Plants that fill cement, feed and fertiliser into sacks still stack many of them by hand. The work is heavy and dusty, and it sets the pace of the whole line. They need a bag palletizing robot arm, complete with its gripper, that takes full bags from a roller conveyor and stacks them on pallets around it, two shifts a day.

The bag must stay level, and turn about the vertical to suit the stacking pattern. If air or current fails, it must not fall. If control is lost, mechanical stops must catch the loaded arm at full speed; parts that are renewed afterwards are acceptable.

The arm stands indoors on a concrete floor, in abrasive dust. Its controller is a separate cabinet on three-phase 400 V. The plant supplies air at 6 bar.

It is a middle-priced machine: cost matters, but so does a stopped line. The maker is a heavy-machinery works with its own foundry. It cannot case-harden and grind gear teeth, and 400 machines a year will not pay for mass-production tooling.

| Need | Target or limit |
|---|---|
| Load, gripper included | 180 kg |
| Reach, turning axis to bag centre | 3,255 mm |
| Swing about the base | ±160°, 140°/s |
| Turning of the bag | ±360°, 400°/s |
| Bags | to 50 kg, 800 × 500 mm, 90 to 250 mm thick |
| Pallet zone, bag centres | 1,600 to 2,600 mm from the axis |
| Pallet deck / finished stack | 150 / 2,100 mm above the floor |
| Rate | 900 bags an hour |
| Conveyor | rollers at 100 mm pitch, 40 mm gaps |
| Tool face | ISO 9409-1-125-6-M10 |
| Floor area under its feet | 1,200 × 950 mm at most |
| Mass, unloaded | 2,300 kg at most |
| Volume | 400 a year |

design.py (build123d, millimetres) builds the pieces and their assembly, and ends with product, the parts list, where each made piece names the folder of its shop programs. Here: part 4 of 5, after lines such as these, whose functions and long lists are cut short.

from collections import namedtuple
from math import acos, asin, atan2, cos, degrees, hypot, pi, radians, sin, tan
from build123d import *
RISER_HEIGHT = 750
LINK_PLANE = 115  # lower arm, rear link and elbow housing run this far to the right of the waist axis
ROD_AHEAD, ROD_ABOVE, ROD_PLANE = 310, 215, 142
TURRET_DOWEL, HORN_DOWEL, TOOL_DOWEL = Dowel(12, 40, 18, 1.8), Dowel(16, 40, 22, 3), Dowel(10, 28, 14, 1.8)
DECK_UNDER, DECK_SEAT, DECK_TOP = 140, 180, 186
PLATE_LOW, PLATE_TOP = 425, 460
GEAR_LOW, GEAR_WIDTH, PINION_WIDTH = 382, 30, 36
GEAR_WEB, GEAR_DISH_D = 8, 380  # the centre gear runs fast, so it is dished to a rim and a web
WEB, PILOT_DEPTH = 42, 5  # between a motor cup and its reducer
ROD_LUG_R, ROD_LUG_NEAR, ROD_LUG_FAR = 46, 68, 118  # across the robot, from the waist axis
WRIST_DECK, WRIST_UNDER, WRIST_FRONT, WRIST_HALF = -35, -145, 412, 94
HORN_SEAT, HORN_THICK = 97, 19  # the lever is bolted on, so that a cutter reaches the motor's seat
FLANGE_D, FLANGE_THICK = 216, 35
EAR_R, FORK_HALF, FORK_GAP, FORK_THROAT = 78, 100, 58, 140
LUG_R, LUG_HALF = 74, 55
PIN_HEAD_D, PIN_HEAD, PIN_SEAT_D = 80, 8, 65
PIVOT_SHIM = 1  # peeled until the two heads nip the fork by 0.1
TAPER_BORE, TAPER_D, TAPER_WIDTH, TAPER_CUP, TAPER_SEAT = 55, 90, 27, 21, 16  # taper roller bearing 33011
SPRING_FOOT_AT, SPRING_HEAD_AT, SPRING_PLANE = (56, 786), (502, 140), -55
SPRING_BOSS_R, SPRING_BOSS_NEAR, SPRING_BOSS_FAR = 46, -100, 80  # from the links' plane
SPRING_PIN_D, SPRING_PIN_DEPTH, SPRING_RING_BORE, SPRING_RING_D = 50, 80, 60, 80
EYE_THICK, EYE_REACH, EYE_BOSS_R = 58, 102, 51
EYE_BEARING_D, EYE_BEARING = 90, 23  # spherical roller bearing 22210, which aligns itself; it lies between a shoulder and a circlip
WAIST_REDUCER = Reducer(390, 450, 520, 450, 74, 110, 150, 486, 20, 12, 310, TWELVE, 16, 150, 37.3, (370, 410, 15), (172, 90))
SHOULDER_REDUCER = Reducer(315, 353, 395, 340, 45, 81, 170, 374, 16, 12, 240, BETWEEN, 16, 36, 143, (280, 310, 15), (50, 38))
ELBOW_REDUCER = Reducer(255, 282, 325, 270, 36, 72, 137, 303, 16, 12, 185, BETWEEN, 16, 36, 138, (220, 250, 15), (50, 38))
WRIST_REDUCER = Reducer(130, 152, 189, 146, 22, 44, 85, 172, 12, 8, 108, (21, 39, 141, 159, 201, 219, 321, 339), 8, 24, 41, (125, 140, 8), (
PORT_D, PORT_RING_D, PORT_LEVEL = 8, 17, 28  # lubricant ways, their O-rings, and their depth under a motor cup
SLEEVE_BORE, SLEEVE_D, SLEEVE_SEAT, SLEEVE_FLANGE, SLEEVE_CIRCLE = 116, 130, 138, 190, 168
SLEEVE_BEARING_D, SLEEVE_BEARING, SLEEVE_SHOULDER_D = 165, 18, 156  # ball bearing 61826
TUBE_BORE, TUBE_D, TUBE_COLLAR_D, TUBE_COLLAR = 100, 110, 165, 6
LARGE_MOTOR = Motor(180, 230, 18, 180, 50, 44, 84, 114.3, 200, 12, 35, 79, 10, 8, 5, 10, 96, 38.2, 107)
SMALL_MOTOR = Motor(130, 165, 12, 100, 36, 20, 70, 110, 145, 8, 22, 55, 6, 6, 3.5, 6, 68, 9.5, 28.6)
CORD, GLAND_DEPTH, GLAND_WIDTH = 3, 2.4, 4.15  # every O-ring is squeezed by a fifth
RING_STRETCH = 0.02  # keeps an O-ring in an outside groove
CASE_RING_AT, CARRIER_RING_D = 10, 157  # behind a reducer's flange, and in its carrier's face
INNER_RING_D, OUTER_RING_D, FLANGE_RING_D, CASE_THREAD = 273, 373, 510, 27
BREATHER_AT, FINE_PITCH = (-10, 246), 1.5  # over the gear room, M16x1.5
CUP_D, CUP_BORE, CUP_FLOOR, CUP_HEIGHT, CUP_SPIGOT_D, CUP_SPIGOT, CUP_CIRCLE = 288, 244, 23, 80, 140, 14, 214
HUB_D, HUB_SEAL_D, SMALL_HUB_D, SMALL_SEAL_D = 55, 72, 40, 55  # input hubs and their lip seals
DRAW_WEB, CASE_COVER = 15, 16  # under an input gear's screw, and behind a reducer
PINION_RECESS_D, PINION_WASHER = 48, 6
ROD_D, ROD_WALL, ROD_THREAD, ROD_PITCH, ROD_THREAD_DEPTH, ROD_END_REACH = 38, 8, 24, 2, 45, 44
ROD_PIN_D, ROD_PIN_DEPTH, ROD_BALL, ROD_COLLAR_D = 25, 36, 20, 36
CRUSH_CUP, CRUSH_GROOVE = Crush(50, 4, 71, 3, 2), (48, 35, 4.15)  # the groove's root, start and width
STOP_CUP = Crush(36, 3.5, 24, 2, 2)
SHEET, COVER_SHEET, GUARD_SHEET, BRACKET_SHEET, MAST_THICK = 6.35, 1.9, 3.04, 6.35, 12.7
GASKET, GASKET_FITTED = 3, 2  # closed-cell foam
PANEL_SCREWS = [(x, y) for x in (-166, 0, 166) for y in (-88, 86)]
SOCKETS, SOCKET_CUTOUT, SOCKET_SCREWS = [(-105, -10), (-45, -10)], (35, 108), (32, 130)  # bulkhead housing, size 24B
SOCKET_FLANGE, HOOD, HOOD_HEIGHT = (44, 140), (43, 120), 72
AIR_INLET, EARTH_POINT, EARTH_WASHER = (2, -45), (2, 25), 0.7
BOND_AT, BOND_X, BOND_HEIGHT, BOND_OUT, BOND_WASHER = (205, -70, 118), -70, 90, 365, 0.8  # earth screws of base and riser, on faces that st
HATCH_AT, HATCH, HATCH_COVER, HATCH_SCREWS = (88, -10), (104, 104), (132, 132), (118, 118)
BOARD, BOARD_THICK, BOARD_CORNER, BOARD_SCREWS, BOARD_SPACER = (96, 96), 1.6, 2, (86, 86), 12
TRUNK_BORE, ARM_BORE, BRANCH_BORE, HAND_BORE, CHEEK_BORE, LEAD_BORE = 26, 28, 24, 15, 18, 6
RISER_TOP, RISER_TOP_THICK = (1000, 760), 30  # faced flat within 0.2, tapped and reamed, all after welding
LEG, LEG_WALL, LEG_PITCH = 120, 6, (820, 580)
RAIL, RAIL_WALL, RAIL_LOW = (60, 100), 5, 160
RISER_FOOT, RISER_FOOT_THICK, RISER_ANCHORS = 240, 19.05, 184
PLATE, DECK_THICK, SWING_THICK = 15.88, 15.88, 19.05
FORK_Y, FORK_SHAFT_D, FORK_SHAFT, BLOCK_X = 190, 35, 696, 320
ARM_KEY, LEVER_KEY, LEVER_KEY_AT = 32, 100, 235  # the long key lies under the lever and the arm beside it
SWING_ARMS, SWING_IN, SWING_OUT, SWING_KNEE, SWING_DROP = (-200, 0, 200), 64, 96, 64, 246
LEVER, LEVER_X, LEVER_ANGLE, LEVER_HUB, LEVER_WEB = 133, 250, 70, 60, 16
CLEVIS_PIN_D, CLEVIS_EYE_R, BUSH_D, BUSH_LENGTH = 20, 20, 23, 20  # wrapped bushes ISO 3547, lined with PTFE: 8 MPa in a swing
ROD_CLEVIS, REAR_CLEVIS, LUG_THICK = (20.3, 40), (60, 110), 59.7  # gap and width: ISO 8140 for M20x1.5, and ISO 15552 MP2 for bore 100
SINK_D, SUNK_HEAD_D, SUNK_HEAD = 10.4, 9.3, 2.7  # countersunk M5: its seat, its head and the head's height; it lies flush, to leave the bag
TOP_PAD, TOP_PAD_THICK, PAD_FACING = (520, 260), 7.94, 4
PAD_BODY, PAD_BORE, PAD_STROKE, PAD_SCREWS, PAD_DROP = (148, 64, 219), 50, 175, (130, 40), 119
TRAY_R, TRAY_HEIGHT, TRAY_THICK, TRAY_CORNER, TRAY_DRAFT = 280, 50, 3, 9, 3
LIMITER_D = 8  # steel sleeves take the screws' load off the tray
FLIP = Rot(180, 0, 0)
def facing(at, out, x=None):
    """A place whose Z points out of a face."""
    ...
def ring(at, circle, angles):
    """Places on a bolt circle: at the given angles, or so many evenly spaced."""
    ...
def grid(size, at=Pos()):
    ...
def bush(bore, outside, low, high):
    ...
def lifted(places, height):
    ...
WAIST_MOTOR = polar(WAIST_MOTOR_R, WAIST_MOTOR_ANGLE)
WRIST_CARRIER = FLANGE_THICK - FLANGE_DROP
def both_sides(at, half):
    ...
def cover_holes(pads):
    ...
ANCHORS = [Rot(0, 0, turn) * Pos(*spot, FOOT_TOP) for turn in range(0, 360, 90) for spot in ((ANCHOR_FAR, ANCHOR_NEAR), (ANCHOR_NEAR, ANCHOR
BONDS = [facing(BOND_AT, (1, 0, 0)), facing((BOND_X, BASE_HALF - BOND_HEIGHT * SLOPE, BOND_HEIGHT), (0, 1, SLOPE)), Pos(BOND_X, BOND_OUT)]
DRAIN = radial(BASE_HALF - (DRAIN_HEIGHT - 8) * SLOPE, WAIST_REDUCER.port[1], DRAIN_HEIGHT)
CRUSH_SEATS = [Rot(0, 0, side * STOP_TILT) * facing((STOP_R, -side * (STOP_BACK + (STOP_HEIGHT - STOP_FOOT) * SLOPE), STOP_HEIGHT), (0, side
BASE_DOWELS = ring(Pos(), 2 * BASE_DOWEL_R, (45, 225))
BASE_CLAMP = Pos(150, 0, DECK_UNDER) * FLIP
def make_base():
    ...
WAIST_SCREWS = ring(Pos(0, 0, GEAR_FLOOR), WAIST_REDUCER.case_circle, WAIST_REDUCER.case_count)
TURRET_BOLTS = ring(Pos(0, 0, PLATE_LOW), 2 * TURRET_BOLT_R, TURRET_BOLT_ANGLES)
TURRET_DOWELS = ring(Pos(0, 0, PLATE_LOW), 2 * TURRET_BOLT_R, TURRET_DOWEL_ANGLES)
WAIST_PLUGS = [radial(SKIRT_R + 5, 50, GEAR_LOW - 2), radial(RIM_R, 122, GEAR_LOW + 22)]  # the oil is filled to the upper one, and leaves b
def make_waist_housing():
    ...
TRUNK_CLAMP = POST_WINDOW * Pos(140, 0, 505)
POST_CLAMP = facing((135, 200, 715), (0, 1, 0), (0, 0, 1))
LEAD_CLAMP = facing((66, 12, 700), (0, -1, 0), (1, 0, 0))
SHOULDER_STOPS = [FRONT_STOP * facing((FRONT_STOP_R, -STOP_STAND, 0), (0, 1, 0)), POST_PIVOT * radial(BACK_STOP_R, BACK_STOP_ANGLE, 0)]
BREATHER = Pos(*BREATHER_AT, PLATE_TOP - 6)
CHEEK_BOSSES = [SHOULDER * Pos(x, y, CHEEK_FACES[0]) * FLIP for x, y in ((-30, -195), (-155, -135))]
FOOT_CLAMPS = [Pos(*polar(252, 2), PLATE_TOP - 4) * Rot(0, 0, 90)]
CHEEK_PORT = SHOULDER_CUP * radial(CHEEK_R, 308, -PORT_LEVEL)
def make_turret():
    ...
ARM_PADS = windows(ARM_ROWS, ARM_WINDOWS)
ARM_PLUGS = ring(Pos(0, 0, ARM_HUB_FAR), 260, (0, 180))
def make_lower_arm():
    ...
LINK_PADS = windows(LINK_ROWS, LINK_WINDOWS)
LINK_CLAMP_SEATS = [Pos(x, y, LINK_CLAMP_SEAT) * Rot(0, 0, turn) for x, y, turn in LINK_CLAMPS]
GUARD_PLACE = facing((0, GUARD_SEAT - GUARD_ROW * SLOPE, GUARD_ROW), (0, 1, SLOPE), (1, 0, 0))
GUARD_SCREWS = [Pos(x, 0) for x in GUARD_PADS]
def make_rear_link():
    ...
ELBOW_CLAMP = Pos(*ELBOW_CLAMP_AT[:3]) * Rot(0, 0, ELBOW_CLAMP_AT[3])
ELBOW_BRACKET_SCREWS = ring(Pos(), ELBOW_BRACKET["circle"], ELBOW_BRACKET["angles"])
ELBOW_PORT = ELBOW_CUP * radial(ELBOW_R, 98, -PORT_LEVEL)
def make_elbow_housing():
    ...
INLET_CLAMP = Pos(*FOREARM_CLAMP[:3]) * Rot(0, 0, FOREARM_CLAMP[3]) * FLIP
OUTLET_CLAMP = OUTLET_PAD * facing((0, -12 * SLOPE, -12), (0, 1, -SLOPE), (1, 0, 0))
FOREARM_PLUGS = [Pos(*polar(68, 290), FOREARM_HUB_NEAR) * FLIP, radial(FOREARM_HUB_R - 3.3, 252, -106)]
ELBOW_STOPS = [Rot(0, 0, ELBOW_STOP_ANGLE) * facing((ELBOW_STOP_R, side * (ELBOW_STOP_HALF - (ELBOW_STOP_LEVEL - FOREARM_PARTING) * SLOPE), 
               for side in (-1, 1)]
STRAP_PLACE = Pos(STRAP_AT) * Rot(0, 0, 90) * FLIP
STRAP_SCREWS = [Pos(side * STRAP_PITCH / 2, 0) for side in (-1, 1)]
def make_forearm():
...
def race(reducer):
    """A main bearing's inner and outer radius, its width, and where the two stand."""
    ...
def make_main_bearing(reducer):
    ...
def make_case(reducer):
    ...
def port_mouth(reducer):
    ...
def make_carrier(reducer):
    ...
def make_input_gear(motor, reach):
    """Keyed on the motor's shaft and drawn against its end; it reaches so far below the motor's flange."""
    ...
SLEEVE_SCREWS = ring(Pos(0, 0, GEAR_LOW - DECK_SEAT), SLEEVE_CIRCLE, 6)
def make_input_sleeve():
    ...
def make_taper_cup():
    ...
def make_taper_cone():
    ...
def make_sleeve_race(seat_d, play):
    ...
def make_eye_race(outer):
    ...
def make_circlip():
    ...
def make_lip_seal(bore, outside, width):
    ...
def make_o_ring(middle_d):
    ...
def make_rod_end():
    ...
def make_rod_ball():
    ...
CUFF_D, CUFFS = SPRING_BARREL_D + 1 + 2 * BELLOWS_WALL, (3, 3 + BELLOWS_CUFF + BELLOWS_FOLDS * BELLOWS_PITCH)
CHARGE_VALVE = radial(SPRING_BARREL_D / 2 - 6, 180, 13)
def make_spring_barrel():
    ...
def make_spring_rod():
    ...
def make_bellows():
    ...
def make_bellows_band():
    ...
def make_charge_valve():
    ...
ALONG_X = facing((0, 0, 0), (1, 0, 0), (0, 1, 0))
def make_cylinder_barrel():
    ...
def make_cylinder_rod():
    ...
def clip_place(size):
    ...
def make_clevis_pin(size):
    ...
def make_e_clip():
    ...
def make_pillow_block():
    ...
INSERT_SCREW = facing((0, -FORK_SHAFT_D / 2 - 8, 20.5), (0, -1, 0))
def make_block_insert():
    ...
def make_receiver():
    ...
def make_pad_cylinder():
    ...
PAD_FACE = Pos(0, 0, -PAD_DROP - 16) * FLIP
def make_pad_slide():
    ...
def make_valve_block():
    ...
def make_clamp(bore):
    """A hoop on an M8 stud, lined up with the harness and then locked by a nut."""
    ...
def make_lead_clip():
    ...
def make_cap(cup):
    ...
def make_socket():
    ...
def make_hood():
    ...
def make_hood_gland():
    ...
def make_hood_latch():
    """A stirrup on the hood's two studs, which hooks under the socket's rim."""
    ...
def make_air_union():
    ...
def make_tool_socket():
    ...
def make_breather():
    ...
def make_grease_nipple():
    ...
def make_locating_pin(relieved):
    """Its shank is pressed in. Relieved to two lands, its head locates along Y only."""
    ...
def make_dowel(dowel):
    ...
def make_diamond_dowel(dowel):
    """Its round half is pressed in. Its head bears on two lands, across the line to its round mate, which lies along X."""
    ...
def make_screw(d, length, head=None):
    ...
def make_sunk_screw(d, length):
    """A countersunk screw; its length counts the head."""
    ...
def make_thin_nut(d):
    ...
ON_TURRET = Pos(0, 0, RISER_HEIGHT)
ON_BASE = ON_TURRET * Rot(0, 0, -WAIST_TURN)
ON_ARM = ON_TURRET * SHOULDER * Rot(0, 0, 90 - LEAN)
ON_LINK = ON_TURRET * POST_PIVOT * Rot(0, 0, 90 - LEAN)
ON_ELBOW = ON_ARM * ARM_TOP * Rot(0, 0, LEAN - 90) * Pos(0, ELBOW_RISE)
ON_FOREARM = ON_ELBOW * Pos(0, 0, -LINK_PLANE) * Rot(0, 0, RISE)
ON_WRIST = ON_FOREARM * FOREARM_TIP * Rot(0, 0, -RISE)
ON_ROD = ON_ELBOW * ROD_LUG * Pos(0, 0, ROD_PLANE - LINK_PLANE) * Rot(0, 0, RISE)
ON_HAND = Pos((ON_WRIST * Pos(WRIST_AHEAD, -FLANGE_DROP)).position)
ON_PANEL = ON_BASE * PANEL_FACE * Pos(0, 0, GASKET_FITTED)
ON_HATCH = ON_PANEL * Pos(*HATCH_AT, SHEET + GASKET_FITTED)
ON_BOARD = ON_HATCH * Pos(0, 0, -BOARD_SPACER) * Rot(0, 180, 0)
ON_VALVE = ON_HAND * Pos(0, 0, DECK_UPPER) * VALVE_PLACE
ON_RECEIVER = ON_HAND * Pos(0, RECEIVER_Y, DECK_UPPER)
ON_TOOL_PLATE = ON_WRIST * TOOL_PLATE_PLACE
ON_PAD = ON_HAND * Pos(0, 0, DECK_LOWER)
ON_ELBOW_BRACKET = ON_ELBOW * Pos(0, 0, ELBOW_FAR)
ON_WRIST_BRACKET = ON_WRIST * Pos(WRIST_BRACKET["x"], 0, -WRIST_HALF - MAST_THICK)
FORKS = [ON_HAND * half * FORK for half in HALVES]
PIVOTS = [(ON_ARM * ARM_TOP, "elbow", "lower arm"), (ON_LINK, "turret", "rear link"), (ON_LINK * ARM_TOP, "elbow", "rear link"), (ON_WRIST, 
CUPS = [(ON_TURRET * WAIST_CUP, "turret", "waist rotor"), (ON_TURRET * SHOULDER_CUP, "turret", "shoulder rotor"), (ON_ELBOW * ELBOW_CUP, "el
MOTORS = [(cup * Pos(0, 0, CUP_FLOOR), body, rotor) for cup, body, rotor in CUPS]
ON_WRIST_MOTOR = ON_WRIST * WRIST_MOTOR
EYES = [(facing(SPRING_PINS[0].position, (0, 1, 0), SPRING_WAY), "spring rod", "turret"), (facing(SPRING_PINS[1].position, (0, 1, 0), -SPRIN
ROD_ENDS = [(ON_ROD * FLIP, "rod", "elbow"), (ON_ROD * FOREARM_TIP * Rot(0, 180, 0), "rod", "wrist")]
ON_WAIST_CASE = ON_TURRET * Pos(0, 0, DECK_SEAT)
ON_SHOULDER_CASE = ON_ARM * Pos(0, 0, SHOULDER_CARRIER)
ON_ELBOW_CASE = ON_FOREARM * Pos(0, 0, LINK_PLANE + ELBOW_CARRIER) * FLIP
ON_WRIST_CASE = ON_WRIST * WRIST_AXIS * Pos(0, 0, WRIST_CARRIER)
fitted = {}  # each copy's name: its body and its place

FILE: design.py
def fit(name, piece, *spots):
    """Places copies of a piece; each spot is a body, then places on it."""
    copies = []
    for body, *places in spots:
        for place in places:
            copies.append(place * piece)
            fitted[f"{name}-{len(copies)}"] = body, place
    return copies


def each(joints, which, *places):
    """Spots at the same places in several like joints, on their first or second body."""
    return [(joint[which], *(joint[0] * place for place in places or [Pos()])) for joint in joints]


def on(body, frame, places):
    return body, *(frame * place for place in places)


def both_forks(body, *places):
    return [on(body if body == "hand" else f"{body} {k + 1}", fork, places) for k, fork in enumerate(FORKS)]


def up(height):
    return Pos(0, 0, height)


def dowel_place(places, which, dowel):
    """The foot of one dowel of a pair, with X toward the other."""
    other = (places[which].inverse() * places[1 - which]).position
    return places[which] * up(-dowel.pressed) * Rot(0, 0, degrees(atan2(other.Y, other.X)))


def arm_stops(height):
    return on("turret", ON_TURRET, lifted(SHOULDER_STOPS, height)), on("forearm", ON_FOREARM, lifted(ELBOW_STOPS, height))


def case_screws(reducer):
    return ring(up(reducer.flange_from) * FLIP, reducer.case_circle, reducer.case_count)


def case_ring(reducer):
    return up(reducer.flange_to + CASE_RING_AT)


def output_seal(reducer):
    return up(9 + reducer.seal[2]) * FLIP


def port_ring(reducer):
    return port_mouth(reducer) * up(GLAND_DEPTH / 2)


def main_bearings(reducer):
    return [up(z) for z in race(reducer)[3]]


def carrier_screws(reducer):
    return ring(up(-17), reducer.out_circle, reducer.out_angles)


def rails(pitch, across, turn):
    heights = (RAIL_LOW - RISER_HEIGHT, -RISER_TOP_THICK - RAIL[1] / 2)
    return [Rot(0, 0, turn) * Pos((LEG - pitch) / 2, side * across / 2, z) * ALONG_X for z in heights for side in (-1, 1)]


# The clamps on studs: each kind's bore, and its spots
CLAMPS = {"Trunk": (TRUNK_BORE, [("ground", ON_BASE * BASE_CLAMP), ("turret", ON_TURRET * TRUNK_CLAMP)]),
          "Arm": (ARM_BORE, [("turret", ON_TURRET * POST_CLAMP), on("rear link", ON_LINK, LINK_CLAMP_SEATS), ("elbow", ON_ELBOW * ELBOW_CLAMP)]),
          "Branch": (BRANCH_BORE, [on("turret", ON_TURRET, FOOT_CLAMPS), ("elbow", ON_ELBOW_BRACKET * ARCH_CLAMP), on("forearm", ON_FOREARM, [INLET_CLAMP, OUTLET_CLAMP]),
                                   ("wrist", ON_WRIST_BRACKET * MAST_CLAMP)]),
          "Cheek": (CHEEK_BORE, [("turret", ON_TURRET * CHEEK_BOSSES[0])]), "Lead": (LEAD_BORE, [("turret", ON_TURRET * LEAD_CLAMP)])}
LEAD_CLIPS = [("wrist", ON_WRIST * DRUM_CLAMP), ("hand", ON_HAND * TRAY_CLIP * up(TRAY_THICK))]

if __name__ == "__main__":
    assembly = Compound(children=[
        *fit("Riser foot", make_riser_foot(), on("ground", ON_BASE, grid(LEG_PITCH, up(-RISER_HEIGHT)))),  # Riser foot
        *fit("Riser leg", make_riser_leg(), on("ground", ON_BASE, grid(LEG_PITCH, up(RISER_FOOT_THICK - RISER_HEIGHT)))),  # Riser leg
        *fit("Long rail", make_long_rail(), on("ground", ON_BASE, rails(*LEG_PITCH, 0))),  # Long rail
        *fit("Short rail", make_short_rail(), on("ground", ON_BASE, rails(*LEG_PITCH[::-1], 90))),  # Short rail
        *fit("Riser top", make_riser_top(), ("ground", ON_BASE * up(-RISER_TOP_THICK))),  # Riser top
        *fit("Base", make_base(), ("ground", ON_BASE)),  # Base
        *fit("Base washer", bush(21, 37, 0, 3), on("ground", ON_BASE, ANCHORS)),  # Base washer
        *fit("Base bolt", make_screw(20, 60), on("ground", ON_BASE, lifted(ANCHORS, 3))),  # Base bolt
        *fit("Base dowel", make_locating_pin(False), ("ground", ON_BASE * BASE_DOWELS[0])),  # Base dowel
        *fit("Diamond pin", make_locating_pin(True), ("ground", ON_BASE * BASE_DOWELS[1] * Rot(0, 0, 45))),  # Diamond pin
        *fit("Earth bond washer", bush(8.4, 15, 0, BOND_WASHER), on("ground", ON_BASE, BONDS)),  # Earth bond washer
        *fit("Earth bond screw", make_screw(8, 12), on("ground", ON_BASE, lifted(BONDS, BOND_WASHER))),  # Earth bond screw
        *fit("Crush cup", make_crush_cup(), on("ground", ON_BASE, CRUSH_SEATS)),  # Crush cup
        *fit("Stop cup", make_stop_cup(), *arm_stops(0)),  # Stop cup
        *fit("Stop screw", make_screw(8, 16), on("ground", ON_BASE, lifted(CRUSH_SEATS, CRUSH_CUP.floor)), *arm_stops(STOP_CUP.floor)),  # Stop screw
        *fit("Crush cap", make_cap(CRUSH_CUP), on("ground", ON_BASE, lifted(CRUSH_SEATS, CRUSH_CUP.length))),  # Crush cap
        *fit("Buffer", make_cap(STOP_CUP), *arm_stops(STOP_CUP.length)),  # Buffer
        *fit("Panel gasket", make_panel_gasket(), ("ground", ON_PANEL * up(-(GASKET + GASKET_FITTED) / 2))),  # Panel gasket
        *fit("Cover gasket", make_cover_gasket(), ("ground", ON_HATCH * up(-(GASKET + GASKET_FITTED) / 2))),  # Cover gasket
        *fit("Connector panel", make_connector_panel(), ("ground", ON_PANEL)),  # Connector panel
        *fit("Panel screw", make_screw(6, 20), on("ground", ON_PANEL, [Pos(*spot, SHEET) for spot in PANEL_SCREWS])),  # Panel screw
        *fit("Socket", make_socket(), on("ground", ON_PANEL, SOCKET_PLACES)),  # Socket
        *fit("Hood", make_hood(), on("ground", ON_PANEL, lifted(SOCKET_PLACES, 28))),  # Hood
        *fit("Hood gland", make_hood_gland(), on("ground", ON_PANEL, lifted(SOCKET_PLACES, 28 + HOOD_HEIGHT))),  # Hood gland
        *fit("Hood latch", make_hood_latch(), *(on("ground", ON_PANEL * socket * up(28), HALVES) for socket in SOCKET_PLACES)),  # Hood latch
        *fit("Socket screw", make_screw(4, 10), *(on("ground", ON_PANEL, grid(SOCKET_SCREWS, socket * up(5))) for socket in SOCKET_PLACES)),  # Socket screw
        *fit("Air union", make_air_union(), ("ground", ON_PANEL * Pos(*AIR_INLET, SHEET)), ("wrist", ON_TOOL_PLATE * TOOL_PORTS[1])),  # Air union
        *fit("Union nut", make_thin_nut(16), ("ground", ON_PANEL * Pos(*AIR_INLET) * FLIP), on("wrist", ON_TOOL_PLATE, [port * up(-SHEET) * FLIP for port in TOOL_PORTS])),  # Union nut
        *fit("Earth lock washer", bush(6.4, 11, 0, EARTH_WASHER), ("ground", ON_PANEL * Pos(*EARTH_POINT) * FLIP)),  # Earth lock washer
        *fit("Earth screw", make_screw(6, 8), ("ground", ON_PANEL * Pos(*EARTH_POINT, -EARTH_WASHER) * FLIP)),  # Earth screw
        *fit("Battery cover", make_battery_cover(), ("ground", ON_HATCH)),  # Battery cover
        *fit("Battery cover screw", make_screw(4, 10), on("ground", ON_HATCH, grid(HATCH_SCREWS, up(COVER_SHEET)))),  # Battery cover screw
        *fit("Board spacer", bush(3, 6, 0, BOARD_SPACER), on("ground", ON_HATCH, grid(BOARD_SCREWS, FLIP))),  # Board spacer
        *fit("Encoder board", make_encoder_board(), ("ground", ON_BOARD)),  # Encoder board
        *fit("Board screw", make_screw(3, 6), on("ground", ON_HATCH, grid(BOARD_SCREWS, up(COVER_SHEET))), on("ground", ON_BOARD, grid(BOARD_SCREWS, up(BOARD_THICK)))),  # Board screw
        *fit("Cable tube", make_cable_tube(), ("ground", ON_BASE * up(DECK_SEAT - TUBE_COLLAR))),  # Cable tube
        *fit("Dust plug", make_dust_plug(), ("ground", ON_BASE * up(DECK_SEAT + 60))),  # Dust plug
        *fit("Waist carrier", make_carrier(WAIST_REDUCER), ("ground", ON_BASE * up(DECK_SEAT))),  # Waist carrier
        *fit("Waist case", make_case(WAIST_REDUCER), ("turret", ON_WAIST_CASE)),  # Waist case
        *fit("Waist main bearing", make_main_bearing(WAIST_REDUCER), on("turret", ON_WAIST_CASE, main_bearings(WAIST_REDUCER))),  # Waist main bearing
        *fit("Waist output seal", make_lip_seal(*WAIST_REDUCER.seal), ("turret", ON_WAIST_CASE * output_seal(WAIST_REDUCER))),  # Waist output seal
        *fit("Waist input sleeve", make_input_sleeve(), ("centre gear", ON_WAIST_CASE)),  # Waist input sleeve
        *fit("Waist carrier screw", make_screw(16, 160), on("ground", ON_BASE * up(DECK_SEAT + WAIST_REDUCER.length - 3), carrier_screws(WAIST_REDUCER))),  # Waist carrier screw
        *fit("Waist O-ring", make_o_ring(WAIST_REDUCER.pilot - 2), ("turret", ON_WAIST_CASE * case_ring(WAIST_REDUCER))),  # Waist O-ring
        *fit("Carrier O-ring", make_o_ring(CARRIER_RING_D), ("ground", ON_BASE * up(DECK_SEAT + GLAND_DEPTH / 2)), *each(CUPS[1:], 1, up(-WEB - GLAND_DEPTH / 2) * FLIP)),  # Carrier O-ring
        *fit("Inner face O-ring", make_o_ring(INNER_RING_D), ("ground", ON_BASE * up(DECK_SEAT + GLAND_DEPTH / 2))),  # Inner face O-ring
        *fit("Outer face O-ring", make_o_ring(OUTER_RING_D), ("ground", ON_BASE * up(DECK_SEAT + GLAND_DEPTH / 2))),  # Outer face O-ring
        *fit("Flange O-ring", make_o_ring(FLANGE_RING_D), ("turret", ON_WAIST_CASE * up(WAIST_REDUCER.flange_to - GLAND_DEPTH / 2))),  # Flange O-ring
        *fit("Port O-ring", make_o_ring(PORT_RING_D), ("hand", ON_HAND * up(FLANGE_THICK) * port_ring(WRIST_REDUCER))),  # Port O-ring
        *fit("Waist housing", make_waist_housing(), ("turret", ON_TURRET)),  # Waist housing
        *fit("Waist case washer", bush(13, 24, 0, 2.5), on("turret", ON_TURRET, WAIST_SCREWS)),  # Waist case washer
        *fit("Waist case screw", make_screw(12, 55), on("turret", ON_TURRET, lifted(WAIST_SCREWS, 2.5))),  # Waist case screw
        *fit("Centre gear", make_centre_gear(), ("centre gear", ON_TURRET * up(GEAR_LOW))),  # Centre gear
        *fit("Gear screw", make_screw(8, 20), on("centre gear", ON_WAIST_CASE, lifted(SLEEVE_SCREWS, GEAR_WEB))),  # Gear screw
        *fit("Sleeve bearing inner", make_sleeve_race(SLEEVE_D, 0), ("centre gear", ON_TURRET * up(PLATE_LOW))),  # Sleeve bearing inner
        *fit("Sleeve bearing outer", make_sleeve_race(SLEEVE_BEARING_D, 0.05), ("turret", ON_TURRET * up(PLATE_LOW))),  # Sleeve bearing outer
        *fit("Tube seal", make_lip_seal(TUBE_D, SLEEVE_D + 10, 12), ("turret", ON_TURRET * up(PLATE_TOP - 12))),  # Tube seal
        *fit("Turret", make_turret(), ("turret", ON_TURRET)),  # Turret
        *fit("Turret dowel", make_dowel(TURRET_DOWEL), ("turret", ON_TURRET * dowel_place(TURRET_DOWELS, 0, TURRET_DOWEL))),  # Turret dowel
        *fit("Turret diamond pin", make_diamond_dowel(TURRET_DOWEL), ("turret", ON_TURRET * dowel_place(TURRET_DOWELS, 1, TURRET_DOWEL))),  # Turret diamond pin
        *fit("Turret bolt", make_screw(16, 55), on("turret", ON_TURRET, lifted(TURRET_BOLTS, 29))),  # Turret bolt
        *fit("Breather", make_breather(), ("turret", ON_TURRET * BREATHER)),  # Breather
        *fit("Motor cup", make_motor_cup(), *each(CUPS, 1)),  # Motor cup
        *fit("Cup O-ring", make_o_ring(CUP_SPIGOT_D - 2), *each(CUPS, 1, up(CUP_GROOVE[1] + CUP_GROOVE[2] / 2))),  # Cup O-ring
        *fit("Cup seal", make_lip_seal(HUB_D, HUB_SEAL_D, 8), *each(CUPS, 1, up(2 - CUP_SPIGOT))),  # Cup seal
        *fit("Cup screw", make_screw(10, 40), *each(CUPS, 1, *CUP_HOLES[0].places)),  # Cup screw
        *fit("Large stator", make_stator(LARGE_MOTOR), *each(MOTORS, 1)),  # Large stator
        *fit("Large rotor", make_rotor(LARGE_MOTOR), *each(MOTORS, 2)),  # Large rotor
        *fit("Large motor bearing", make_motor_bearing(LARGE_MOTOR), *each(MOTORS, 1, *motor_bearing_places(LARGE_MOTOR))),  # Large motor bearing
        *fit("Large brake", make_brake(LARGE_MOTOR), *each(MOTORS, 1)),  # Large brake
        *fit("Large encoder", make_encoder(LARGE_MOTOR), *each(MOTORS, 1)),  # Large encoder
        *fit("Large key", make_key(LARGE_MOTOR), *each(MOTORS, 2, key_place(LARGE_MOTOR))),  # Large key
        *fit("Motor screw", make_screw(12, 40), *each(MOTORS, 1, *ring(up(LARGE_MOTOR.flange), LARGE_MOTOR.circle, 4))),  # Motor screw
        *fit("Waist pinion", make_waist_pinion(), ("waist rotor", ON_TURRET * Pos(*WAIST_MOTOR, PINION_LOW))),  # Waist pinion
        *fit("Pinion washer", make_pinion_washer(), ("waist rotor", ON_TURRET * Pos(*WAIST_MOTOR, PINION_LOW + PINION_RECESS) * FLIP)),  # Pinion washer
        *fit("Pinion screw", make_screw(10, 25), ("waist rotor", ON_TURRET * Pos(*WAIST_MOTOR, PINION_LOW + PINION_RECESS - PINION_WASHER) * FLIP)),  # Pinion screw
        *fit("Shoulder carrier", make_carrier(SHOULDER_REDUCER), ("turret", CUPS[1][0] * up(-WEB) * FLIP)),  # Shoulder carrier
        *fit("Shoulder case", make_case(SHOULDER_REDUCER), ("lower arm", ON_SHOULDER_CASE)),  # Shoulder case
        *fit("Shoulder main bearing", make_main_bearing(SHOULDER_REDUCER), on("lower arm", ON_SHOULDER_CASE, main_bearings(SHOULDER_REDUCER))),  # Shoulder main bearing
        *fit("Shoulder output seal", make_lip_seal(*SHOULDER_REDUCER.seal), ("lower arm", ON_SHOULDER_CASE * output_seal(SHOULDER_REDUCER))),  # Shoulder output seal
        *fit("Shoulder input gear", make_input_gear(LARGE_MOTOR, CUP_FLOOR + WEB + SHOULDER_REDUCER.length + CASE_COVER), ("shoulder rotor", MOTORS[1][0])),  # Shoulder input gear
        *fit("Shoulder case screw", make_screw(12, 60), on("lower arm", ON_SHOULDER_CASE, case_screws(SHOULDER_REDUCER))),  # Shoulder case screw
        *fit("Shoulder carrier screw", make_screw(16, 55), on("turret", CUPS[1][0], carrier_screws(SHOULDER_REDUCER))),  # Shoulder carrier screw
        *fit("Shoulder O-ring", make_o_ring(SHOULDER_REDUCER.pilot - 2), ("lower arm", ON_SHOULDER_CASE * case_ring(SHOULDER_REDUCER))),  # Shoulder O-ring
        *fit("Lower arm", make_lower_arm(), ("lower arm", ON_ARM)),  # Lower arm
        *fit("Rear link", make_rear_link(), ("rear link", ON_LINK)),  # Rear link
        *fit("Access cover", make_access_cover(), on("lower arm", ON_ARM, ARM_PADS), on("rear link", ON_LINK, LINK_PADS)),  # Access cover
        *fit("Cover screw", make_screw(6, 12), on("lower arm", ON_ARM, lifted(cover_holes(ARM_PADS).places, COVER_SHEET)), on("rear link", ON_LINK, lifted(cover_holes(LINK_PADS).places, COVER_SHEET))),  # Cover screw
        *fit("Harness guard", make_harness_guard(), ("rear link", ON_LINK * GUARD_PLACE)),  # Harness guard
        *fit("Inlet strap", make_inlet_strap(), ("forearm", ON_FOREARM * STRAP_PLACE)),  # Inlet strap
        *fit("Guard screw", make_screw(6, 12), on("rear link", ON_LINK * GUARD_PLACE, lifted(GUARD_SCREWS, GUARD_SHEET)), on("forearm", ON_FOREARM * STRAP_PLACE, lifted(STRAP_SCREWS, GUARD_SHEET))),  # Guard screw
        *fit("Taper cup", make_taper_cup(), *each(PIVOTS, 1, *both_sides(Pos(), TAPER_SEAT))),  # Taper cup
        *fit("Taper cone", make_taper_cone(), *each(PIVOTS, 2, *both_sides(Pos(), TAPER_SEAT))),  # Taper cone
        *fit("Pivot seal", make_lip_seal(PIN_SEAT_D, TAPER_D, 10), *each(PIVOTS, 1, *both_sides(Pos(), LUG_HALF - 10))),  # Pivot seal
        *fit("Pivot pin", make_pivot_pin(), *each(PIVOTS, 2)),  # Pivot pin
        *fit("Pivot spacer", make_pivot_spacer(), *each(PIVOTS, 2, up(-TAPER_SEAT))),  # Pivot spacer
        *fit("Pivot shim", bush(PIN_SEAT_D + 0.2, PIN_HEAD_D, 0, PIVOT_SHIM), *each(PIVOTS, 2, up(FORK_HALF))),  # Pivot shim
        *fit("Pivot cap", make_pivot_cap(), *each(PIVOTS, 2)),  # Pivot cap
        *fit("Pivot screw", make_screw(16, 45), *each(PIVOTS, 2, up(FORK_HALF + PIN_HEAD))),  # Pivot screw
        *fit("Elbow housing", make_elbow_housing(), ("elbow", ON_ELBOW)),  # Elbow housing

        *fit("Elbow carrier", make_carrier(ELBOW_REDUCER), ("elbow", CUPS[2][0] * up(-WEB) * FLIP)),  # Elbow carrier
        *fit("Elbow case", make_case(ELBOW_REDUCER), ("forearm", ON_ELBOW_CASE)),  # Elbow case
        *fit("Elbow main bearing", make_main_bearing(ELBOW_REDUCER), on("forearm", ON_ELBOW_CASE, main_bearings(ELBOW_REDUCER))),  # Elbow main bearing
        *fit("Elbow output seal", make_lip_seal(*ELBOW_REDUCER.seal), ("forearm", ON_ELBOW_CASE * output_seal(ELBOW_REDUCER))),  # Elbow output seal
        *fit("Elbow input gear", make_input_gear(LARGE_MOTOR, CUP_FLOOR + WEB + ELBOW_REDUCER.length + CASE_COVER), ("elbow rotor", MOTORS[2][0])),  # Elbow input gear
        *fit("Draw screw", make_screw(10, 35), *each(MOTORS[1:], 2, shaft_end(LARGE_MOTOR) * up(DRAW_WEB))),  # Draw screw
        *fit("Elbow case screw", make_screw(12, 65), on("forearm", ON_ELBOW_CASE, case_screws(ELBOW_REDUCER))),  # Elbow case screw
        *fit("Elbow carrier screw", make_screw(16, 55), on("elbow", CUPS[2][0], carrier_screws(ELBOW_REDUCER))),  # Elbow carrier screw
        *fit("Elbow O-ring", make_o_ring(ELBOW_REDUCER.pilot - 2), ("forearm", ON_ELBOW_CASE * case_ring(ELBOW_REDUCER))),  # Elbow O-ring
        *fit("Forearm", make_forearm(), ("forearm", ON_FOREARM)),  # Forearm
        *fit("Wrist", make_wrist(), ("wrist", ON_WRIST)),  # Wrist
        *fit("Wrist lever", make_wrist_lever(), ("wrist", ON_WRIST)),  # Wrist lever
        *fit("Lever dowel", make_dowel(HORN_DOWEL), ("wrist", ON_WRIST * dowel_place(HORN_DOWELS, 0, HORN_DOWEL))),  # Lever dowel
        *fit("Lever diamond pin", make_diamond_dowel(HORN_DOWEL), ("wrist", ON_WRIST * dowel_place(HORN_DOWELS, 1, HORN_DOWEL))),  # Lever diamond pin
        *fit("Lever screw", make_screw(16, 50), on("wrist", ON_WRIST, lifted(HORN_SCREWS, HORN_THICK - 1))),  # Lever screw
        *fit("Wrist carrier", make_carrier(WRIST_REDUCER), ("hand", ON_HAND * up(FLANGE_THICK))),  # Wrist carrier
        *fit("Wrist case", make_case(WRIST_REDUCER), ("wrist", ON_WRIST_CASE)),  # Wrist case
        *fit("Wrist main bearing", make_main_bearing(WRIST_REDUCER), on("wrist", ON_WRIST_CASE, main_bearings(WRIST_REDUCER))),  # Wrist main bearing
        *fit("Wrist output seal", make_lip_seal(*WRIST_REDUCER.seal), ("wrist", ON_WRIST_CASE * output_seal(WRIST_REDUCER))),  # Wrist output seal
        *fit("Wrist input gear", make_input_gear(SMALL_MOTOR, WRIST_DECK - WRIST_CARRIER - 20), ("wrist rotor", ON_WRIST_MOTOR)),  # Wrist input gear
        *fit("Wrist draw screw", make_screw(6, 30), ("wrist rotor", ON_WRIST_MOTOR * shaft_end(SMALL_MOTOR) * up(DRAW_WEB))),  # Wrist draw screw
        *fit("Wrist case screw", make_screw(8, 40), on("wrist", ON_WRIST_CASE, case_screws(WRIST_REDUCER))),  # Wrist case screw
        *fit("Wrist O-ring", make_o_ring(WRIST_REDUCER.pilot - 2), ("wrist", ON_WRIST_CASE * case_ring(WRIST_REDUCER))),  # Wrist O-ring
        *fit("Wrist seal", make_lip_seal(SMALL_HUB_D, SMALL_SEAL_D, 8), ("wrist", ON_WRIST_MOTOR * up(-15))),  # Wrist seal
        *fit("Small stator", make_stator(SMALL_MOTOR), ("wrist", ON_WRIST_MOTOR)),  # Small stator
        *fit("Small rotor", make_rotor(SMALL_MOTOR), ("wrist rotor", ON_WRIST_MOTOR)),  # Small rotor
        *fit("Small motor bearing", make_motor_bearing(SMALL_MOTOR), on("wrist", ON_WRIST_MOTOR, motor_bearing_places(SMALL_MOTOR))),  # Small motor bearing
        *fit("Small brake", make_brake(SMALL_MOTOR), ("wrist", ON_WRIST_MOTOR)),  # Small brake
        *fit("Small encoder", make_encoder(SMALL_MOTOR), ("wrist", ON_WRIST_MOTOR)),  # Small encoder
        *fit("Small key", make_key(SMALL_MOTOR), ("wrist rotor", ON_WRIST_MOTOR * key_place(SMALL_MOTOR))),  # Small key
        *fit("Wrist motor screw", make_screw(8, 30), on("wrist", ON_WRIST_MOTOR, ring(up(SMALL_MOTOR.flange), SMALL_MOTOR.circle, 4))),  # Wrist motor screw
        *fit("Tool flange", make_tool_flange(), ("hand", ON_HAND)),  # Tool flange
        *fit("Flange screw", make_screw(8, 40), on("hand", ON_HAND, lifted(FLANGE_SCREWS, -10))),  # Flange screw
        *fit("Grease plug", bush(0, 10, -10, 0), on("turret", ON_TURRET, WAIST_PLUGS), on("lower arm", ON_ARM, ARM_PLUGS), on("forearm", ON_FOREARM, FOREARM_PLUGS), on("wrist", ON_WRIST, WRIST_PLUGS), ("hand", ON_HAND * FLANGE_PORT)),  # Grease plug
        *fit("Port plug", bush(0, 16, -16, 0), ("ground", ON_BASE * DRAIN), ("turret", ON_TURRET * CHEEK_PORT), ("elbow", ON_ELBOW * ELBOW_PORT)),  # Port plug
        *fit("Levelling rod", make_levelling_rod(), ("rod", ON_ROD * ALONG_X * up(ROD_END_REACH + 12))),  # Levelling rod
        *fit("Rod end", make_rod_end(), *each(ROD_ENDS, 1)),  # Rod end
        *fit("Rod ball", make_rod_ball(), *each(ROD_ENDS, 2)),  # Rod ball
        *fit("Rod nut", make_thin_nut(ROD_THREAD), *each(ROD_ENDS, 1, ALONG_X * up(ROD_END_REACH))),  # Rod nut
        *fit("Rod pin", make_rod_pin(), *each(ROD_ENDS, 2)),  # Rod pin
        *fit("Rod spacer", make_rod_spacer(), *each(ROD_ENDS, 2, up(ROD_BALL / 2))),  # Rod spacer
        *fit("Rod screw", make_screw(12, 35), *each(ROD_ENDS, 2, up(ROD_PLANE - ROD_LUG_NEAR))),  # Rod screw
        *fit("Spring foot", make_spring_foot(), *each(EYES[:1], 1)),  # Spring foot
        *fit("Spring head", make_spring_head(), *each(EYES[1:], 1)),  # Spring head
        *fit("Gas spring rod", make_spring_rod(), *each(EYES[:1], 1, EYE_FACE)),  # Gas spring rod
        *fit("Gas spring bellows", make_bellows(), *each(EYES[:1], 1, EYE_FACE)),  # Gas spring bellows
        *fit("Gas spring barrel", make_spring_barrel(), *each(EYES[1:], 1, EYE_FACE)),  # Gas spring barrel
        *fit("Bellows band", make_bellows_band(), *each(EYES[:1], 1, *(EYE_FACE * up(z) for z in CUFFS))),  # Bellows band
        *fit("Charge valve", make_charge_valve(), *each(EYES[1:], 1, EYE_FACE * CHARGE_VALVE)),  # Charge valve
        *fit("Eye bearing outer", make_eye_race(True), *each(EYES, 1)),  # Eye bearing outer
        *fit("Eye bearing inner", make_eye_race(False), *each(EYES, 2)),  # Eye bearing inner
        *fit("Eye circlip", make_circlip(), *each(EYES, 1, EYE_GROOVE)),  # Eye circlip
        *fit("Eye seal", make_lip_seal(SPRING_RING_BORE, SPRING_RING_D, 8), *each(EYES, 1, FLIP * up(EYE_THICK / 2 - 8))),  # Eye seal
        *fit("Inner eye seal", make_lip_seal(SPRING_RING_BORE, EYE_BEARING_D, 8), *each(EYES, 1, up(EYE_THICK / 2 - 8))),  # Inner eye seal
        *fit("Grease nipple", make_grease_nipple(), *each(EYES[:1], 1, eye_nipple(SPRING_FOOT_OUTLINE)), *each(EYES[1:], 1, eye_nipple(SPRING_HEAD_OUTLINE))),  # Grease nipple
        *fit("Spring pin", make_spring_pin(), *each(EYES, 2)),  # Spring pin
        *fit("Spring spacer", make_spring_spacer(), *each(EYES, 2, up(EYE_BEARING / 2))),  # Spring spacer
        *fit("Spring screw", make_screw(16, 130), *each(EYES, 2, up(LINK_PLANE + SPRING_BOSS_FAR - SPRING_PLANE))),  # Spring screw
        *fit("Elbow bracket", make_elbow_bracket(), ("elbow", ON_ELBOW_BRACKET)),  # Elbow bracket
        *fit("Wrist bracket", make_wrist_bracket(), ("wrist", ON_WRIST_BRACKET)),  # Wrist bracket
        *fit("Bracket screw", make_screw(8, 20), on("elbow", ON_ELBOW_BRACKET, lifted(ELBOW_BRACKET_SCREWS, BRACKET_SHEET))),  # Bracket screw
        *fit("Mast screw", make_screw(8, 25), on("wrist", ON_WRIST_BRACKET, MAST_SCREWS)),  # Mast screw
        *fit("Trunk clamp", make_clamp(TRUNK_BORE), *CLAMPS["Trunk"][1]),  # Trunk clamp
        *fit("Arm clamp", make_clamp(ARM_BORE), *CLAMPS["Arm"][1]),  # Arm clamp
        *fit("Branch clamp", make_clamp(BRANCH_BORE), *CLAMPS["Branch"][1]),  # Branch clamp
        *fit("Cheek clamp", make_clamp(CHEEK_BORE), *CLAMPS["Cheek"][1]),  # Cheek clamp
        *fit("Lead clamp", make_clamp(LEAD_BORE), *CLAMPS["Lead"][1]),  # Lead clamp
        *fit("Clamp nut", make_thin_nut(8), *(spot for _, spots in CLAMPS.values() for spot in spots)),  # Clamp nut
        *fit("Tool plate", make_tool_plate(), ("wrist", ON_TOOL_PLATE)),  # Tool plate
        *fit("Tool socket", make_tool_socket(), ("wrist", ON_TOOL_PLATE * TOOL_PORTS[0])),  # Tool socket
        *fit("Tool plate screw", make_screw(6, 20), on("wrist", ON_TOOL_PLATE, TOOL_PLATE_SCREWS)),  # Tool plate screw
        *fit("Lead clip", make_lead_clip(), *LEAD_CLIPS),  # Lead clip
        *fit("Clip screw", make_screw(6, 12), *((body, place * up(2)) for body, place in LEAD_CLIPS)),  # Clip screw
        *fit("Hand plate", make_hand_plate(), ("hand", ON_HAND * up(-PLATE))),  # Hand plate
        *fit("Cable tray", make_cable_tray(), ("hand", ON_HAND)),  # Cable tray
        *fit("Tray sleeve", bush(6.2, LIMITER_D, 0, TRAY_THICK), on("hand", ON_HAND, [*TRAY_SCREWS, TRAY_CLIP])),  # Tray sleeve
        *fit("Clip nut", make_thin_nut(6), ("hand", ON_HAND * TRAY_CLIP * FLIP)),  # Clip nut
        *fit("Lead spool", make_lead_spool(), ("wrist", ON_HAND)),  # Lead spool
        *fit("Spool screw", make_screw(4, 10, (7.6, 2.2)), on("wrist", ON_HAND, SPOOL_SCREWS)),  # Spool screw
        *fit("Tray screw", make_screw(6, 16, (10.5, 3.3)), on("hand", ON_HAND, lifted(TRAY_SCREWS, TRAY_THICK))),  # Tray screw
        *fit("Hand dowel", make_dowel(TOOL_DOWEL), ("hand", ON_HAND * dowel_place(TOOL_DOWELS, 0, TOOL_DOWEL))),  # Hand dowel
        *fit("Hand diamond pin", make_diamond_dowel(TOOL_DOWEL), ("hand", ON_HAND * dowel_place(TOOL_DOWELS, 1, TOOL_DOWEL))),  # Hand diamond pin
        *fit("Hand screw", make_screw(10, 30), on("hand", ON_HAND, lifted(TOOL_SCREWS, PLATE))),  # Hand screw
        *fit("Hand spacer", make_hand_spacer(), on("hand", ON_HAND * up(DECK_UPPER), [half * SPACER_PLACE for half in HALVES])),  # Hand spacer
        *fit("Hand deck", make_hand_deck(), ("hand", ON_HAND * up(DECK_LOWER))),  # Hand deck
        *fit("Spacer screw", make_screw(10, 35), on("hand", ON_HAND, [spot * up(DECK_LOWER) * FLIP for spot in NECK_SCREWS])),  # Spacer screw
        *fit("Neck screw", make_screw(10, 35, (17.5, 5.5)), on("hand", ON_HAND, NECK_SCREWS)),  # Neck screw
        *fit("Pillow block", make_pillow_block(), *both_forks("hand", up(-BLOCK_X), up(BLOCK_X))),  # Pillow block
        *fit("Block insert", make_block_insert(), *both_forks("fork", up(-BLOCK_X), up(BLOCK_X))),  # Block insert
        *fit("Insert screw", bush(0, 8, -8, 0), *both_forks("fork", up(-BLOCK_X) * INSERT_SCREW, up(BLOCK_X) * INSERT_SCREW)),  # Insert screw
        *fit("Block washer", bush(15, 28, 0, 2.5), on("hand", ON_HAND, lifted(BLOCK_SCREWS, DECK_UPPER))),  # Block washer
        *fit("Block screw", make_screw(14, 35), on("hand", ON_HAND, lifted(BLOCK_SCREWS, DECK_UPPER + 2.5))),  # Block screw
        *fit("Fork shaft", make_fork_shaft(), *both_forks("fork", Pos())),  # Fork shaft
        *fit("Swing arm", make_swing_arm(), *both_forks("fork", *(up(z - SWING_THICK / 2) for z in SWING_ARMS))),  # Swing arm
        *fit("Fork lever", make_fork_lever(), *both_forks("fork", up(LEVER_X))),  # Fork lever
        *fit("Arm key", make_fork_key(ARM_KEY), *both_forks("fork", *ARM_KEYS)),  # Arm key
        *fit("Lever key", make_fork_key(LEVER_KEY), *both_forks("fork", *LEVER_KEYS)),  # Lever key
        *fit("Hub screw", make_screw(8, 55), *both_forks("fork", *(up(z) * HUB_SCREW for z in SWING_ARMS), *(up(LEVER_X) * spot for spot in lifted(LEVER_SCREWS, -2)))),  # Hub screw
        *fit("Clevis bush", bush(CLEVIS_PIN_D, BUSH_D, -BUSH_LENGTH, 0), *both_forks("fork", ROD_EYE * up(BUSH_LENGTH / 2)), *both_forks("hand", *both_sides(CYLINDER_EYE, LUG_THICK / 2))),  # Clevis bush
        *fit("Tine bar", make_tine_bar(), *both_forks("fork", TINE_BAR_PLACE)),  # Tine bar
        *fit("Bar screw", make_screw(8, 40), *both_forks("fork", *(TINE_BAR_PLACE * spot for spot in BAR_SCREWS))),  # Bar screw
        *fit("Tine", make_tine(), *both_forks("fork", *(TINE_BAR_PLACE * spot for spot in TINE_SEATS))),  # Tine
        *fit("Tine screw", make_screw(8, 16), *both_forks("fork", *(TINE_BAR_PLACE * spot for spot in TINE_SCREWS))),  # Tine screw
        *fit("Side pad", make_side_pad(), *both_forks("fork", SIDE_PAD_PLACE)),  # Side pad
        *fit("Side pad screw", make_sunk_screw(5, 16), *both_forks("fork", *(SIDE_PAD_PLACE * spot for spot in lifted(SIDE_PAD_HOLES, GUARD_SHEET)))),  # Side pad screw
        *fit("Cylinder lug", make_cylinder_lug(), *both_forks("hand", CYLINDER_EYE * up(-LUG_THICK / 2))),  # Cylinder lug
        *fit("Lug screw", make_screw(10, 35), on("hand", ON_HAND, [spot * up(DECK_LOWER) * FLIP for spot in LUG_SCREWS])),  # Lug screw
        *fit("Pad mount", make_pad_mount(), ("hand", ON_PAD * PAD_MOUNT_PLACE)),  # Pad mount
        *fit("Deck screw", make_screw(8, 30), on("hand", ON_PAD * PAD_MOUNT_PLACE, lifted(PAD_MOUNT_SCREWS, DECK_THICK)), on("hand", ON_PAD, RECEIVER_SCREWS)),  # Deck screw
        *fit("Air receiver", make_receiver(), ("hand", ON_RECEIVER)),  # Air receiver
        *fit("Pad cylinder screw", make_screw(8, 40), on("hand", ON_PAD * PAD_MOUNT_PLACE, PAD_CYLINDER_SCREWS)),  # Pad cylinder screw
        *fit("Cylinder barrel", make_cylinder_barrel(), *both_forks("cylinder", CYLINDER_EYE)),  # Cylinder barrel
        *fit("Cylinder rod", make_cylinder_rod(), *both_forks("piston", CYLINDER_EYE)),  # Cylinder rod
        *fit("Cylinder pin", make_clevis_pin(REAR_CLEVIS), *both_forks("cylinder", CYLINDER_EYE)),  # Cylinder pin
        *fit("Clevis pin", make_clevis_pin(ROD_CLEVIS), *both_forks("piston", ROD_EYE)),  # Clevis pin
        *fit("Clevis clip", make_e_clip(), *both_forks("cylinder", CYLINDER_EYE * clip_place(REAR_CLEVIS)), *both_forks("piston", ROD_EYE * clip_place(ROD_CLEVIS))),  # Clevis clip
        *fit("Pad cylinder", make_pad_cylinder(), ("hand", ON_PAD)),  # Pad cylinder
        *fit("Pad slide", make_pad_slide(), ("pad", ON_PAD)),  # Pad slide
        *fit("Top pad", make_top_pad(), ("pad", ON_PAD * PAD_FACE)),  # Top pad
        *fit("Pad facing", make_pad_facing(), ("pad", ON_PAD * PAD_FACE * up(TOP_PAD_THICK))),  # Pad facing
        *fit("Top pad screw", make_screw(6, 16, (10.5, 3.3)), on("pad", ON_PAD * PAD_FACE, grid(PAD_SCREWS, up(TOP_PAD_THICK)))),  # Top pad screw
        *fit("Valve block", make_valve_block(), ("hand", ON_VALVE)),  # Valve block
        *fit("Valve screw", make_screw(6, 20), on("hand", ON_HAND, lifted(VALVE_FEET, DECK_UPPER + 10))),  # Valve screw
    ])

    WHITE, BLACK, DARK, BRIGHT = "#f2f2ec paint", "black paint", "dark grey paint", "aluminium"
    IRON, LIGHT_CAST, LIGHT_PLATE, MILD, TOUGH = "ductile iron", "aluminium A356", "aluminium 6061-T6", "mild steel S235", "alloy steel 42CrMo4"

    def made(material, finish, *names):
        return {name: {"folder": name.lower().replace(" ", "_"), "material": material, "finish": finish} for name in names}

    def bought(what, *names, **more):
        return {name: {"bought": what, **more} for name in names}

    def point(place):
        return [round(v, 3) for v in place.position]

    def way(place, local=(0, 0, 1)):
        return [round(v, 6) for v in (place * Pos(*local)).position - place.position]

    def threads(places, d, depth, male=False, pitch=None):
        pitch = pitch or {3: 0.5, 6: 1, 8: 1.25, 10: 1.5, 12: 1.75, 14: 2, 16: 2, 24: 3}[d]
        return [{"male": male, "d": d, "pitch": pitch, "from": point(place), "to": point(place * up(-depth))} for place in places]

    def reducer_parts(joint, r, what, carrier_kg, case_kg, bearing_kg, input_kg):
        hollow = r is WAIST_REDUCER
        in_carrier = [] if hollow else threads(ring(FLIP, r.out_circle, r.out_angles), r.out_screw, 2 * r.out_screw + 2)
        in_case = threads(ring(up(r.flange_to), r.case_circle, r.case_count), r.case_screw, CASE_THREAD) if hollow else []
        parts = [("carrier", carrier_kg, in_carrier), ("case", case_kg, in_case), ("main bearing", bearing_kg, []),
                 ("input sleeve", input_kg, threads(SLEEVE_SCREWS, 8, 14)) if hollow else ("input gear", input_kg, [])]
        unit = f"{what}, ratio {r.ratio}"
        return bought(unit, f"{joint} output seal", **SEAL) | {
            f"{joint} {part}": {"bought": unit, "material": "steel", "finish": WHITE if part == "case" else "steel", "grams": round(1000 * kg), "threads": tapped} for part, kg, tapped in parts}

    def motor_parts(size, motor, what, kilos):
        shaft_threads = threads([shaft_end(motor)], motor.end_screw, 22)
        parts = zip(("stator", "rotor", "motor bearing", "brake", "encoder"), (BLACK, "steel", "steel", BLACK, "black plastic"), kilos)
        return {f"{size} {part}": {"bought": what, "material": "steel", "finish": finish, "grams": round(1000 * kg), "threads": shaft_threads if part == "rotor" else []}
                for part, finish, kg in parts}

    SEAL, STEEL = dict(material="rubber NBR", finish="black rubber"), dict(material="steel", finish="steel")
    SPRING_STEEL = dict(material="spring steel", finish="blackened steel")
    # Class 12.9, torqued, with thread locker, which also seals a thread that opens into a gear room. In aluminium they get the torque of class 8.8
    CAP_SCREWS = {"M20x60": ["Base bolt"], "M16x160": ["Waist carrier screw"], "M16x130": ["Spring screw"],
                  "M16x55": ["Turret bolt", "Shoulder carrier screw", "Elbow carrier screw"], "M16x50": ["Lever screw"], "M16x45": ["Pivot screw"], "M14x35": ["Block screw"],
                  "M12x65": ["Elbow case screw"], "M12x60": ["Shoulder case screw"], "M12x55": ["Waist case screw"], "M12x40": ["Motor screw"], "M12x35": ["Rod screw"],
                  "M10x40": ["Cup screw"], "M10x35": ["Spacer screw", "Draw screw", "Lug screw"], "M10x30": ["Hand screw"], "M10x25": ["Pinion screw"], "M8x55": ["Hub screw"],
                  "M8x40": ["Wrist case screw", "Flange screw", "Bar screw", "Pad cylinder screw"], "M8x30": ["Wrist motor screw", "Deck screw"],
                  "M8x25": ["Mast screw"], "M8x20": ["Gear screw", "Bracket screw"], "M8x16": ["Tine screw", "Stop screw"], "M6x30": ["Wrist draw screw"],
                  "M6x20": ["Valve screw", "Tool plate screw"], "M6x12": ["Cover screw", "Guard screw", "Clip screw"], "M6x8": ["Earth screw"],
                  "M4x10": ["Socket screw", "Battery cover screw"], "M3x6": ["Board screw"]}
    GAS_SPRING = "nitrogen gas spring with bellows, 22 kN extended and 30 kN compressed, stroke 185"
    CONNECTOR = "heavy-duty connector, size 24B, 500 V, with latched hood"
    FORK_CYLINDER = "pneumatic cylinder ISO 15552, 100 x 80, 6 bar, with 5390 N end lock, clevises, pilot check valves and position transmitter"
    PAD_CYLINDER = "guided pneumatic cylinder 50 x 175, 6 bar, with pilot check valves"
    pieces = {
        **made(IRON, WHITE, "Base", "Waist housing", "Turret", "Lower arm", "Rear link", "Elbow housing", "Wrist lever", "Spring head", "Spring foot"),
        **made(IRON, DARK, "Fork lever"), **made("PETG", "clear", "Cable tray", "Lead spool"),
        **made(LIGHT_CAST, WHITE, "Forearm", "Wrist"), **made(LIGHT_CAST, BLACK, "Motor cup"),  # T6
        **made(TOUGH, WHITE, "Pivot pin", "Pivot cap", "Spring pin", "Rod pin"),
        **made("steel C45", WHITE, "Spring spacer", "Rod spacer", "Tool flange"),
        **made("steel C45", "steel", "Pinion washer", "Pivot spacer", "Cable tube"),
        **made(TOUGH, "steel", "Centre gear", "Waist pinion"),
        **made("structural steel S355", WHITE, "Levelling rod", "Crush cup", "Stop cup"),
        **made(MILD, DARK, "Riser top", "Riser leg", "Long rail", "Short rail", "Riser foot", "Connector panel", "Battery cover"),
        **made(MILD, WHITE, "Access cover", "Elbow bracket", "Wrist bracket", "Harness guard", "Inlet strap", "Tool plate"),
        **made(LIGHT_PLATE, BRIGHT, "Hand plate", "Swing arm", "Cylinder lug", "Tine bar", "Top pad", "Pad mount"),
        **made(LIGHT_PLATE, DARK, "Hand spacer", "Hand deck"),
        **made("stainless steel 304", "stainless steel", "Tine", "Side pad"),
        **made(TOUGH, "blackened steel", "Fork shaft"),
        **made("foam", "black rubber", "Panel gasket", "Cover gasket", "Dust plug"),
        **made("rubber NBR", "black rubber", "Pad facing"),
        **made("FR4", "green plastic", "Encoder board"),
        **reducer_parts("Waist", WAIST_REDUCER, "hollow cycloidal reducer, 4900 N m", 88, 58, 3.5, 6),
        **reducer_parts("Shoulder", SHOULDER_REDUCER, "cycloidal reducer, 7000 N m", 57, 40, 1.8, 2),
        **reducer_parts("Elbow", ELBOW_REDUCER, "cycloidal reducer, 4900 N m", 31, 23, 1, 1.7),
        **reducer_parts("Wrist", WRIST_REDUCER, "cycloidal reducer, 1000 N m", 7.6, 5, 0.2, 0.6),
        **motor_parts("Large", LARGE_MOTOR, "AC servo motor 400 V 6 kW, flange 180, with 24 V brake and absolute encoder", (19, 8, 0.3, 4.2, 0.4)),
        **motor_parts("Small", SMALL_MOTOR, "AC servo motor 400 V 2 kW, flange 130, with 24 V brake and absolute encoder", (5.4, 2, 0.1, 1.6, 0.3)),
        **{name: {"bought": f"ISO4762 {size}", "finish": "blackened steel"} for size, names in CAP_SCREWS.items() for name in names},
        **bought("ISO14581 M5x16", "Side pad screw", material="steel", finish="zinc steel", threads=threads([up(-SUNK_HEAD)], 5, 16 - SUNK_HEAD, True, 0.8)),
        **bought("ISO7380 M6x16", "Top pad screw", "Tray screw"), **bought("ISO7380 M10x35", "Neck screw"),
        **bought("ISO7380 M4x10", "Spool screw"), **bought("ISO4035 M6", "Clip nut"), **bought("spacer sleeve 6.2 x 8 x 3", "Tray sleeve", **STEEL),
        **bought("ISO4762 M6x20", "Panel screw", finish="zinc steel"), **bought("ISO4762 M8x12", "Earth bond screw", finish="zinc steel"),  # class 8.8
        **bought("ISO7089 M20", "Base washer"), **bought("ISO7089 M12", "Waist case washer"),  # hardened, 300 HV
        **bought("ISO4026 M10x10", "Grease plug"), **bought("ISO4026 M16x16", "Port plug"),  # taper plugs with sealant
        **bought("ISO4026 M8x8", "Insert screw"), **bought("ISO4035 M16x1.5", "Union nut"), **bought("ISO4035 M8", "Clamp nut"), **bought("ISO7089 M14", "Block washer"),
        **bought("ISO4035 M24x2", "Rod nut"), **bought("DIN6799 15", "Clevis clip", **SPRING_STEEL),
        **bought("ISO2338 12x40", "Turret dowel"), **bought("ISO2338 16x40", "Lever dowel"), **bought("ISO2338 10x28", "Hand dowel"),
        **{f"{name} diamond pin": {"bought": f"straight locating pin {dowel.d} x {dowel.length}, diamond, hardened, shank ground to s6, with a taper lead", **STEEL}
           for name, dowel in (("Turret", TURRET_DOWEL), ("Lever", HORN_DOWEL), ("Hand", TOOL_DOWEL))},
        **bought("locating pin 16 on shank 20, round, hardened, with a taper lead", "Base dowel", **STEEL),
        **bought("locating pin 16 on shank 20, diamond, hardened, with a taper lead", "Diamond pin", **STEEL),
        **bought(f"parallel key DIN 6885 10 x 8 x {ARM_KEY}", "Arm key", **STEEL), **bought(f"parallel key DIN 6885 10 x 8 x {LEVER_KEY}", "Lever key", **STEEL),
        **bought("wrapped plain bearing bush ISO 3547, 20 x 23 x 20, bronze lined with PTFE", "Clevis bush", material="bronze", finish="bronze"),
        **bought("laminated shim 65 x 80 x 1", "Pivot shim", **STEEL),
        **bought("parallel key DIN 6885 10 x 8 x 56", "Large key", **STEEL), **bought("parallel key DIN 6885 6 x 6 x 32", "Small key", **STEEL),
        **bought("clevis pin 20 x 46, hardened, ground and grooved", "Clevis pin", **STEEL), **bought("clevis pin 20 x 116, hardened, ground and grooved", "Cylinder pin", **STEEL),
        **bought("serrated lock washer DIN 6798 A 6.4", "Earth lock washer", **STEEL), **bought("serrated lock washer DIN 6798 A 8.4", "Earth bond washer", **STEEL),
        **bought("taper roller bearing 33011, 55 x 90 x 27", "Taper cup", "Taper cone", **STEEL),
        **bought("ball bearing 61826, 130 x 165 x 18", "Sleeve bearing inner", "Sleeve bearing outer", **STEEL),
        **bought("spherical roller bearing 22210, 50 x 90 x 23", "Eye bearing inner", "Eye bearing outer", **STEEL),
        **bought("circlip DIN 472 90 x 3", "Eye circlip", **SPRING_STEEL),
        **bought("grease nipple DIN 71412 A M6", "Grease nipple", material="steel", finish="zinc steel", threads=threads([Pos()], 6, 5.5, True)),
        **bought("rod end bearing 25, M24x2", "Rod end", material="steel", finish=WHITE, threads=threads([facing((94, 0, 0), (1, 0, 0))], 24, 56, True, 2)),
        **bought("rod end bearing 25, M24x2", "Rod ball", **STEEL),
        **bought("shaft seal 65 x 90 x 10", "Pivot seal", **SEAL), **bought("shaft seal 60 x 80 x 8", "Eye seal", **SEAL), **bought("shaft seal 55 x 72 x 8", "Cup seal", **SEAL),
        **bought("shaft seal 40 x 55 x 8", "Wrist seal", **SEAL), **bought("shaft seal 110 x 140 x 12", "Tube seal", **SEAL), **bought("shaft seal 60 x 90 x 8", "Inner eye seal", **SEAL),
        **{f"{name} O-ring": {"bought": f"ORING {round((seat - 2 * GLAND_DEPTH) / (1 + RING_STRETCH))}x{CORD}", **SEAL} for name, seat in (
            ("Cup", CUP_SPIGOT_D), ("Waist", WAIST_REDUCER.pilot), ("Shoulder", SHOULDER_REDUCER.pilot), ("Elbow", ELBOW_REDUCER.pilot), ("Wrist", WRIST_REDUCER.pilot))},
        **{f"{name} O-ring": {"bought": f"ORING {middle - CORD}x{CORD}", **SEAL} for name, middle in (
            ("Carrier", CARRIER_RING_D), ("Port", PORT_RING_D), ("Inner face", INNER_RING_D), ("Outer face", OUTER_RING_D), ("Flange", FLANGE_RING_D))},

        **bought("breather plug M16x1.5 with splash baffle, filter and seal", "Breather", material="brass", finish="nickel", grams=50, threads=threads([Pos()], 16, 12, True, FINE_PITCH)),
        **bought(GAS_SPRING, "Gas spring barrel", material="steel", finish=BLACK, grams=7500, threads=threads([Pos()], 24, 30, True)),
        **bought(GAS_SPRING, "Gas spring rod", material="steel", finish="chrome", grams=4800, threads=threads([Pos()], 24, 30, True)),
        **bought(GAS_SPRING, "Gas spring bellows", grams=250, **SEAL), **bought(GAS_SPRING, "Bellows band", "Charge valve", material="steel", finish="stainless steel"),
        **bought(f"polyurethane push-in buffer for tube {STOP_CUP.d}", "Buffer", material="TPU", finish="light grey plastic"),
        **bought(f"rubber push-in cap for tube {CRUSH_CUP.d}", "Crush cap", material="rubber NBR", finish="light grey plastic"),
        **bought("M12 panel feed-through, 8 pins, A-coded, 30 V 2 A", "Tool socket", material="brass", finish="nickel", grams=35, threads=threads([Pos()], 16, 16, True, FINE_PITCH)),
        **bought(CONNECTOR, "Socket", "Hood", material="aluminium", finish="#8d96ad paint", grams=420), **bought(CONNECTOR, "Hood latch", grams=30, **STEEL),
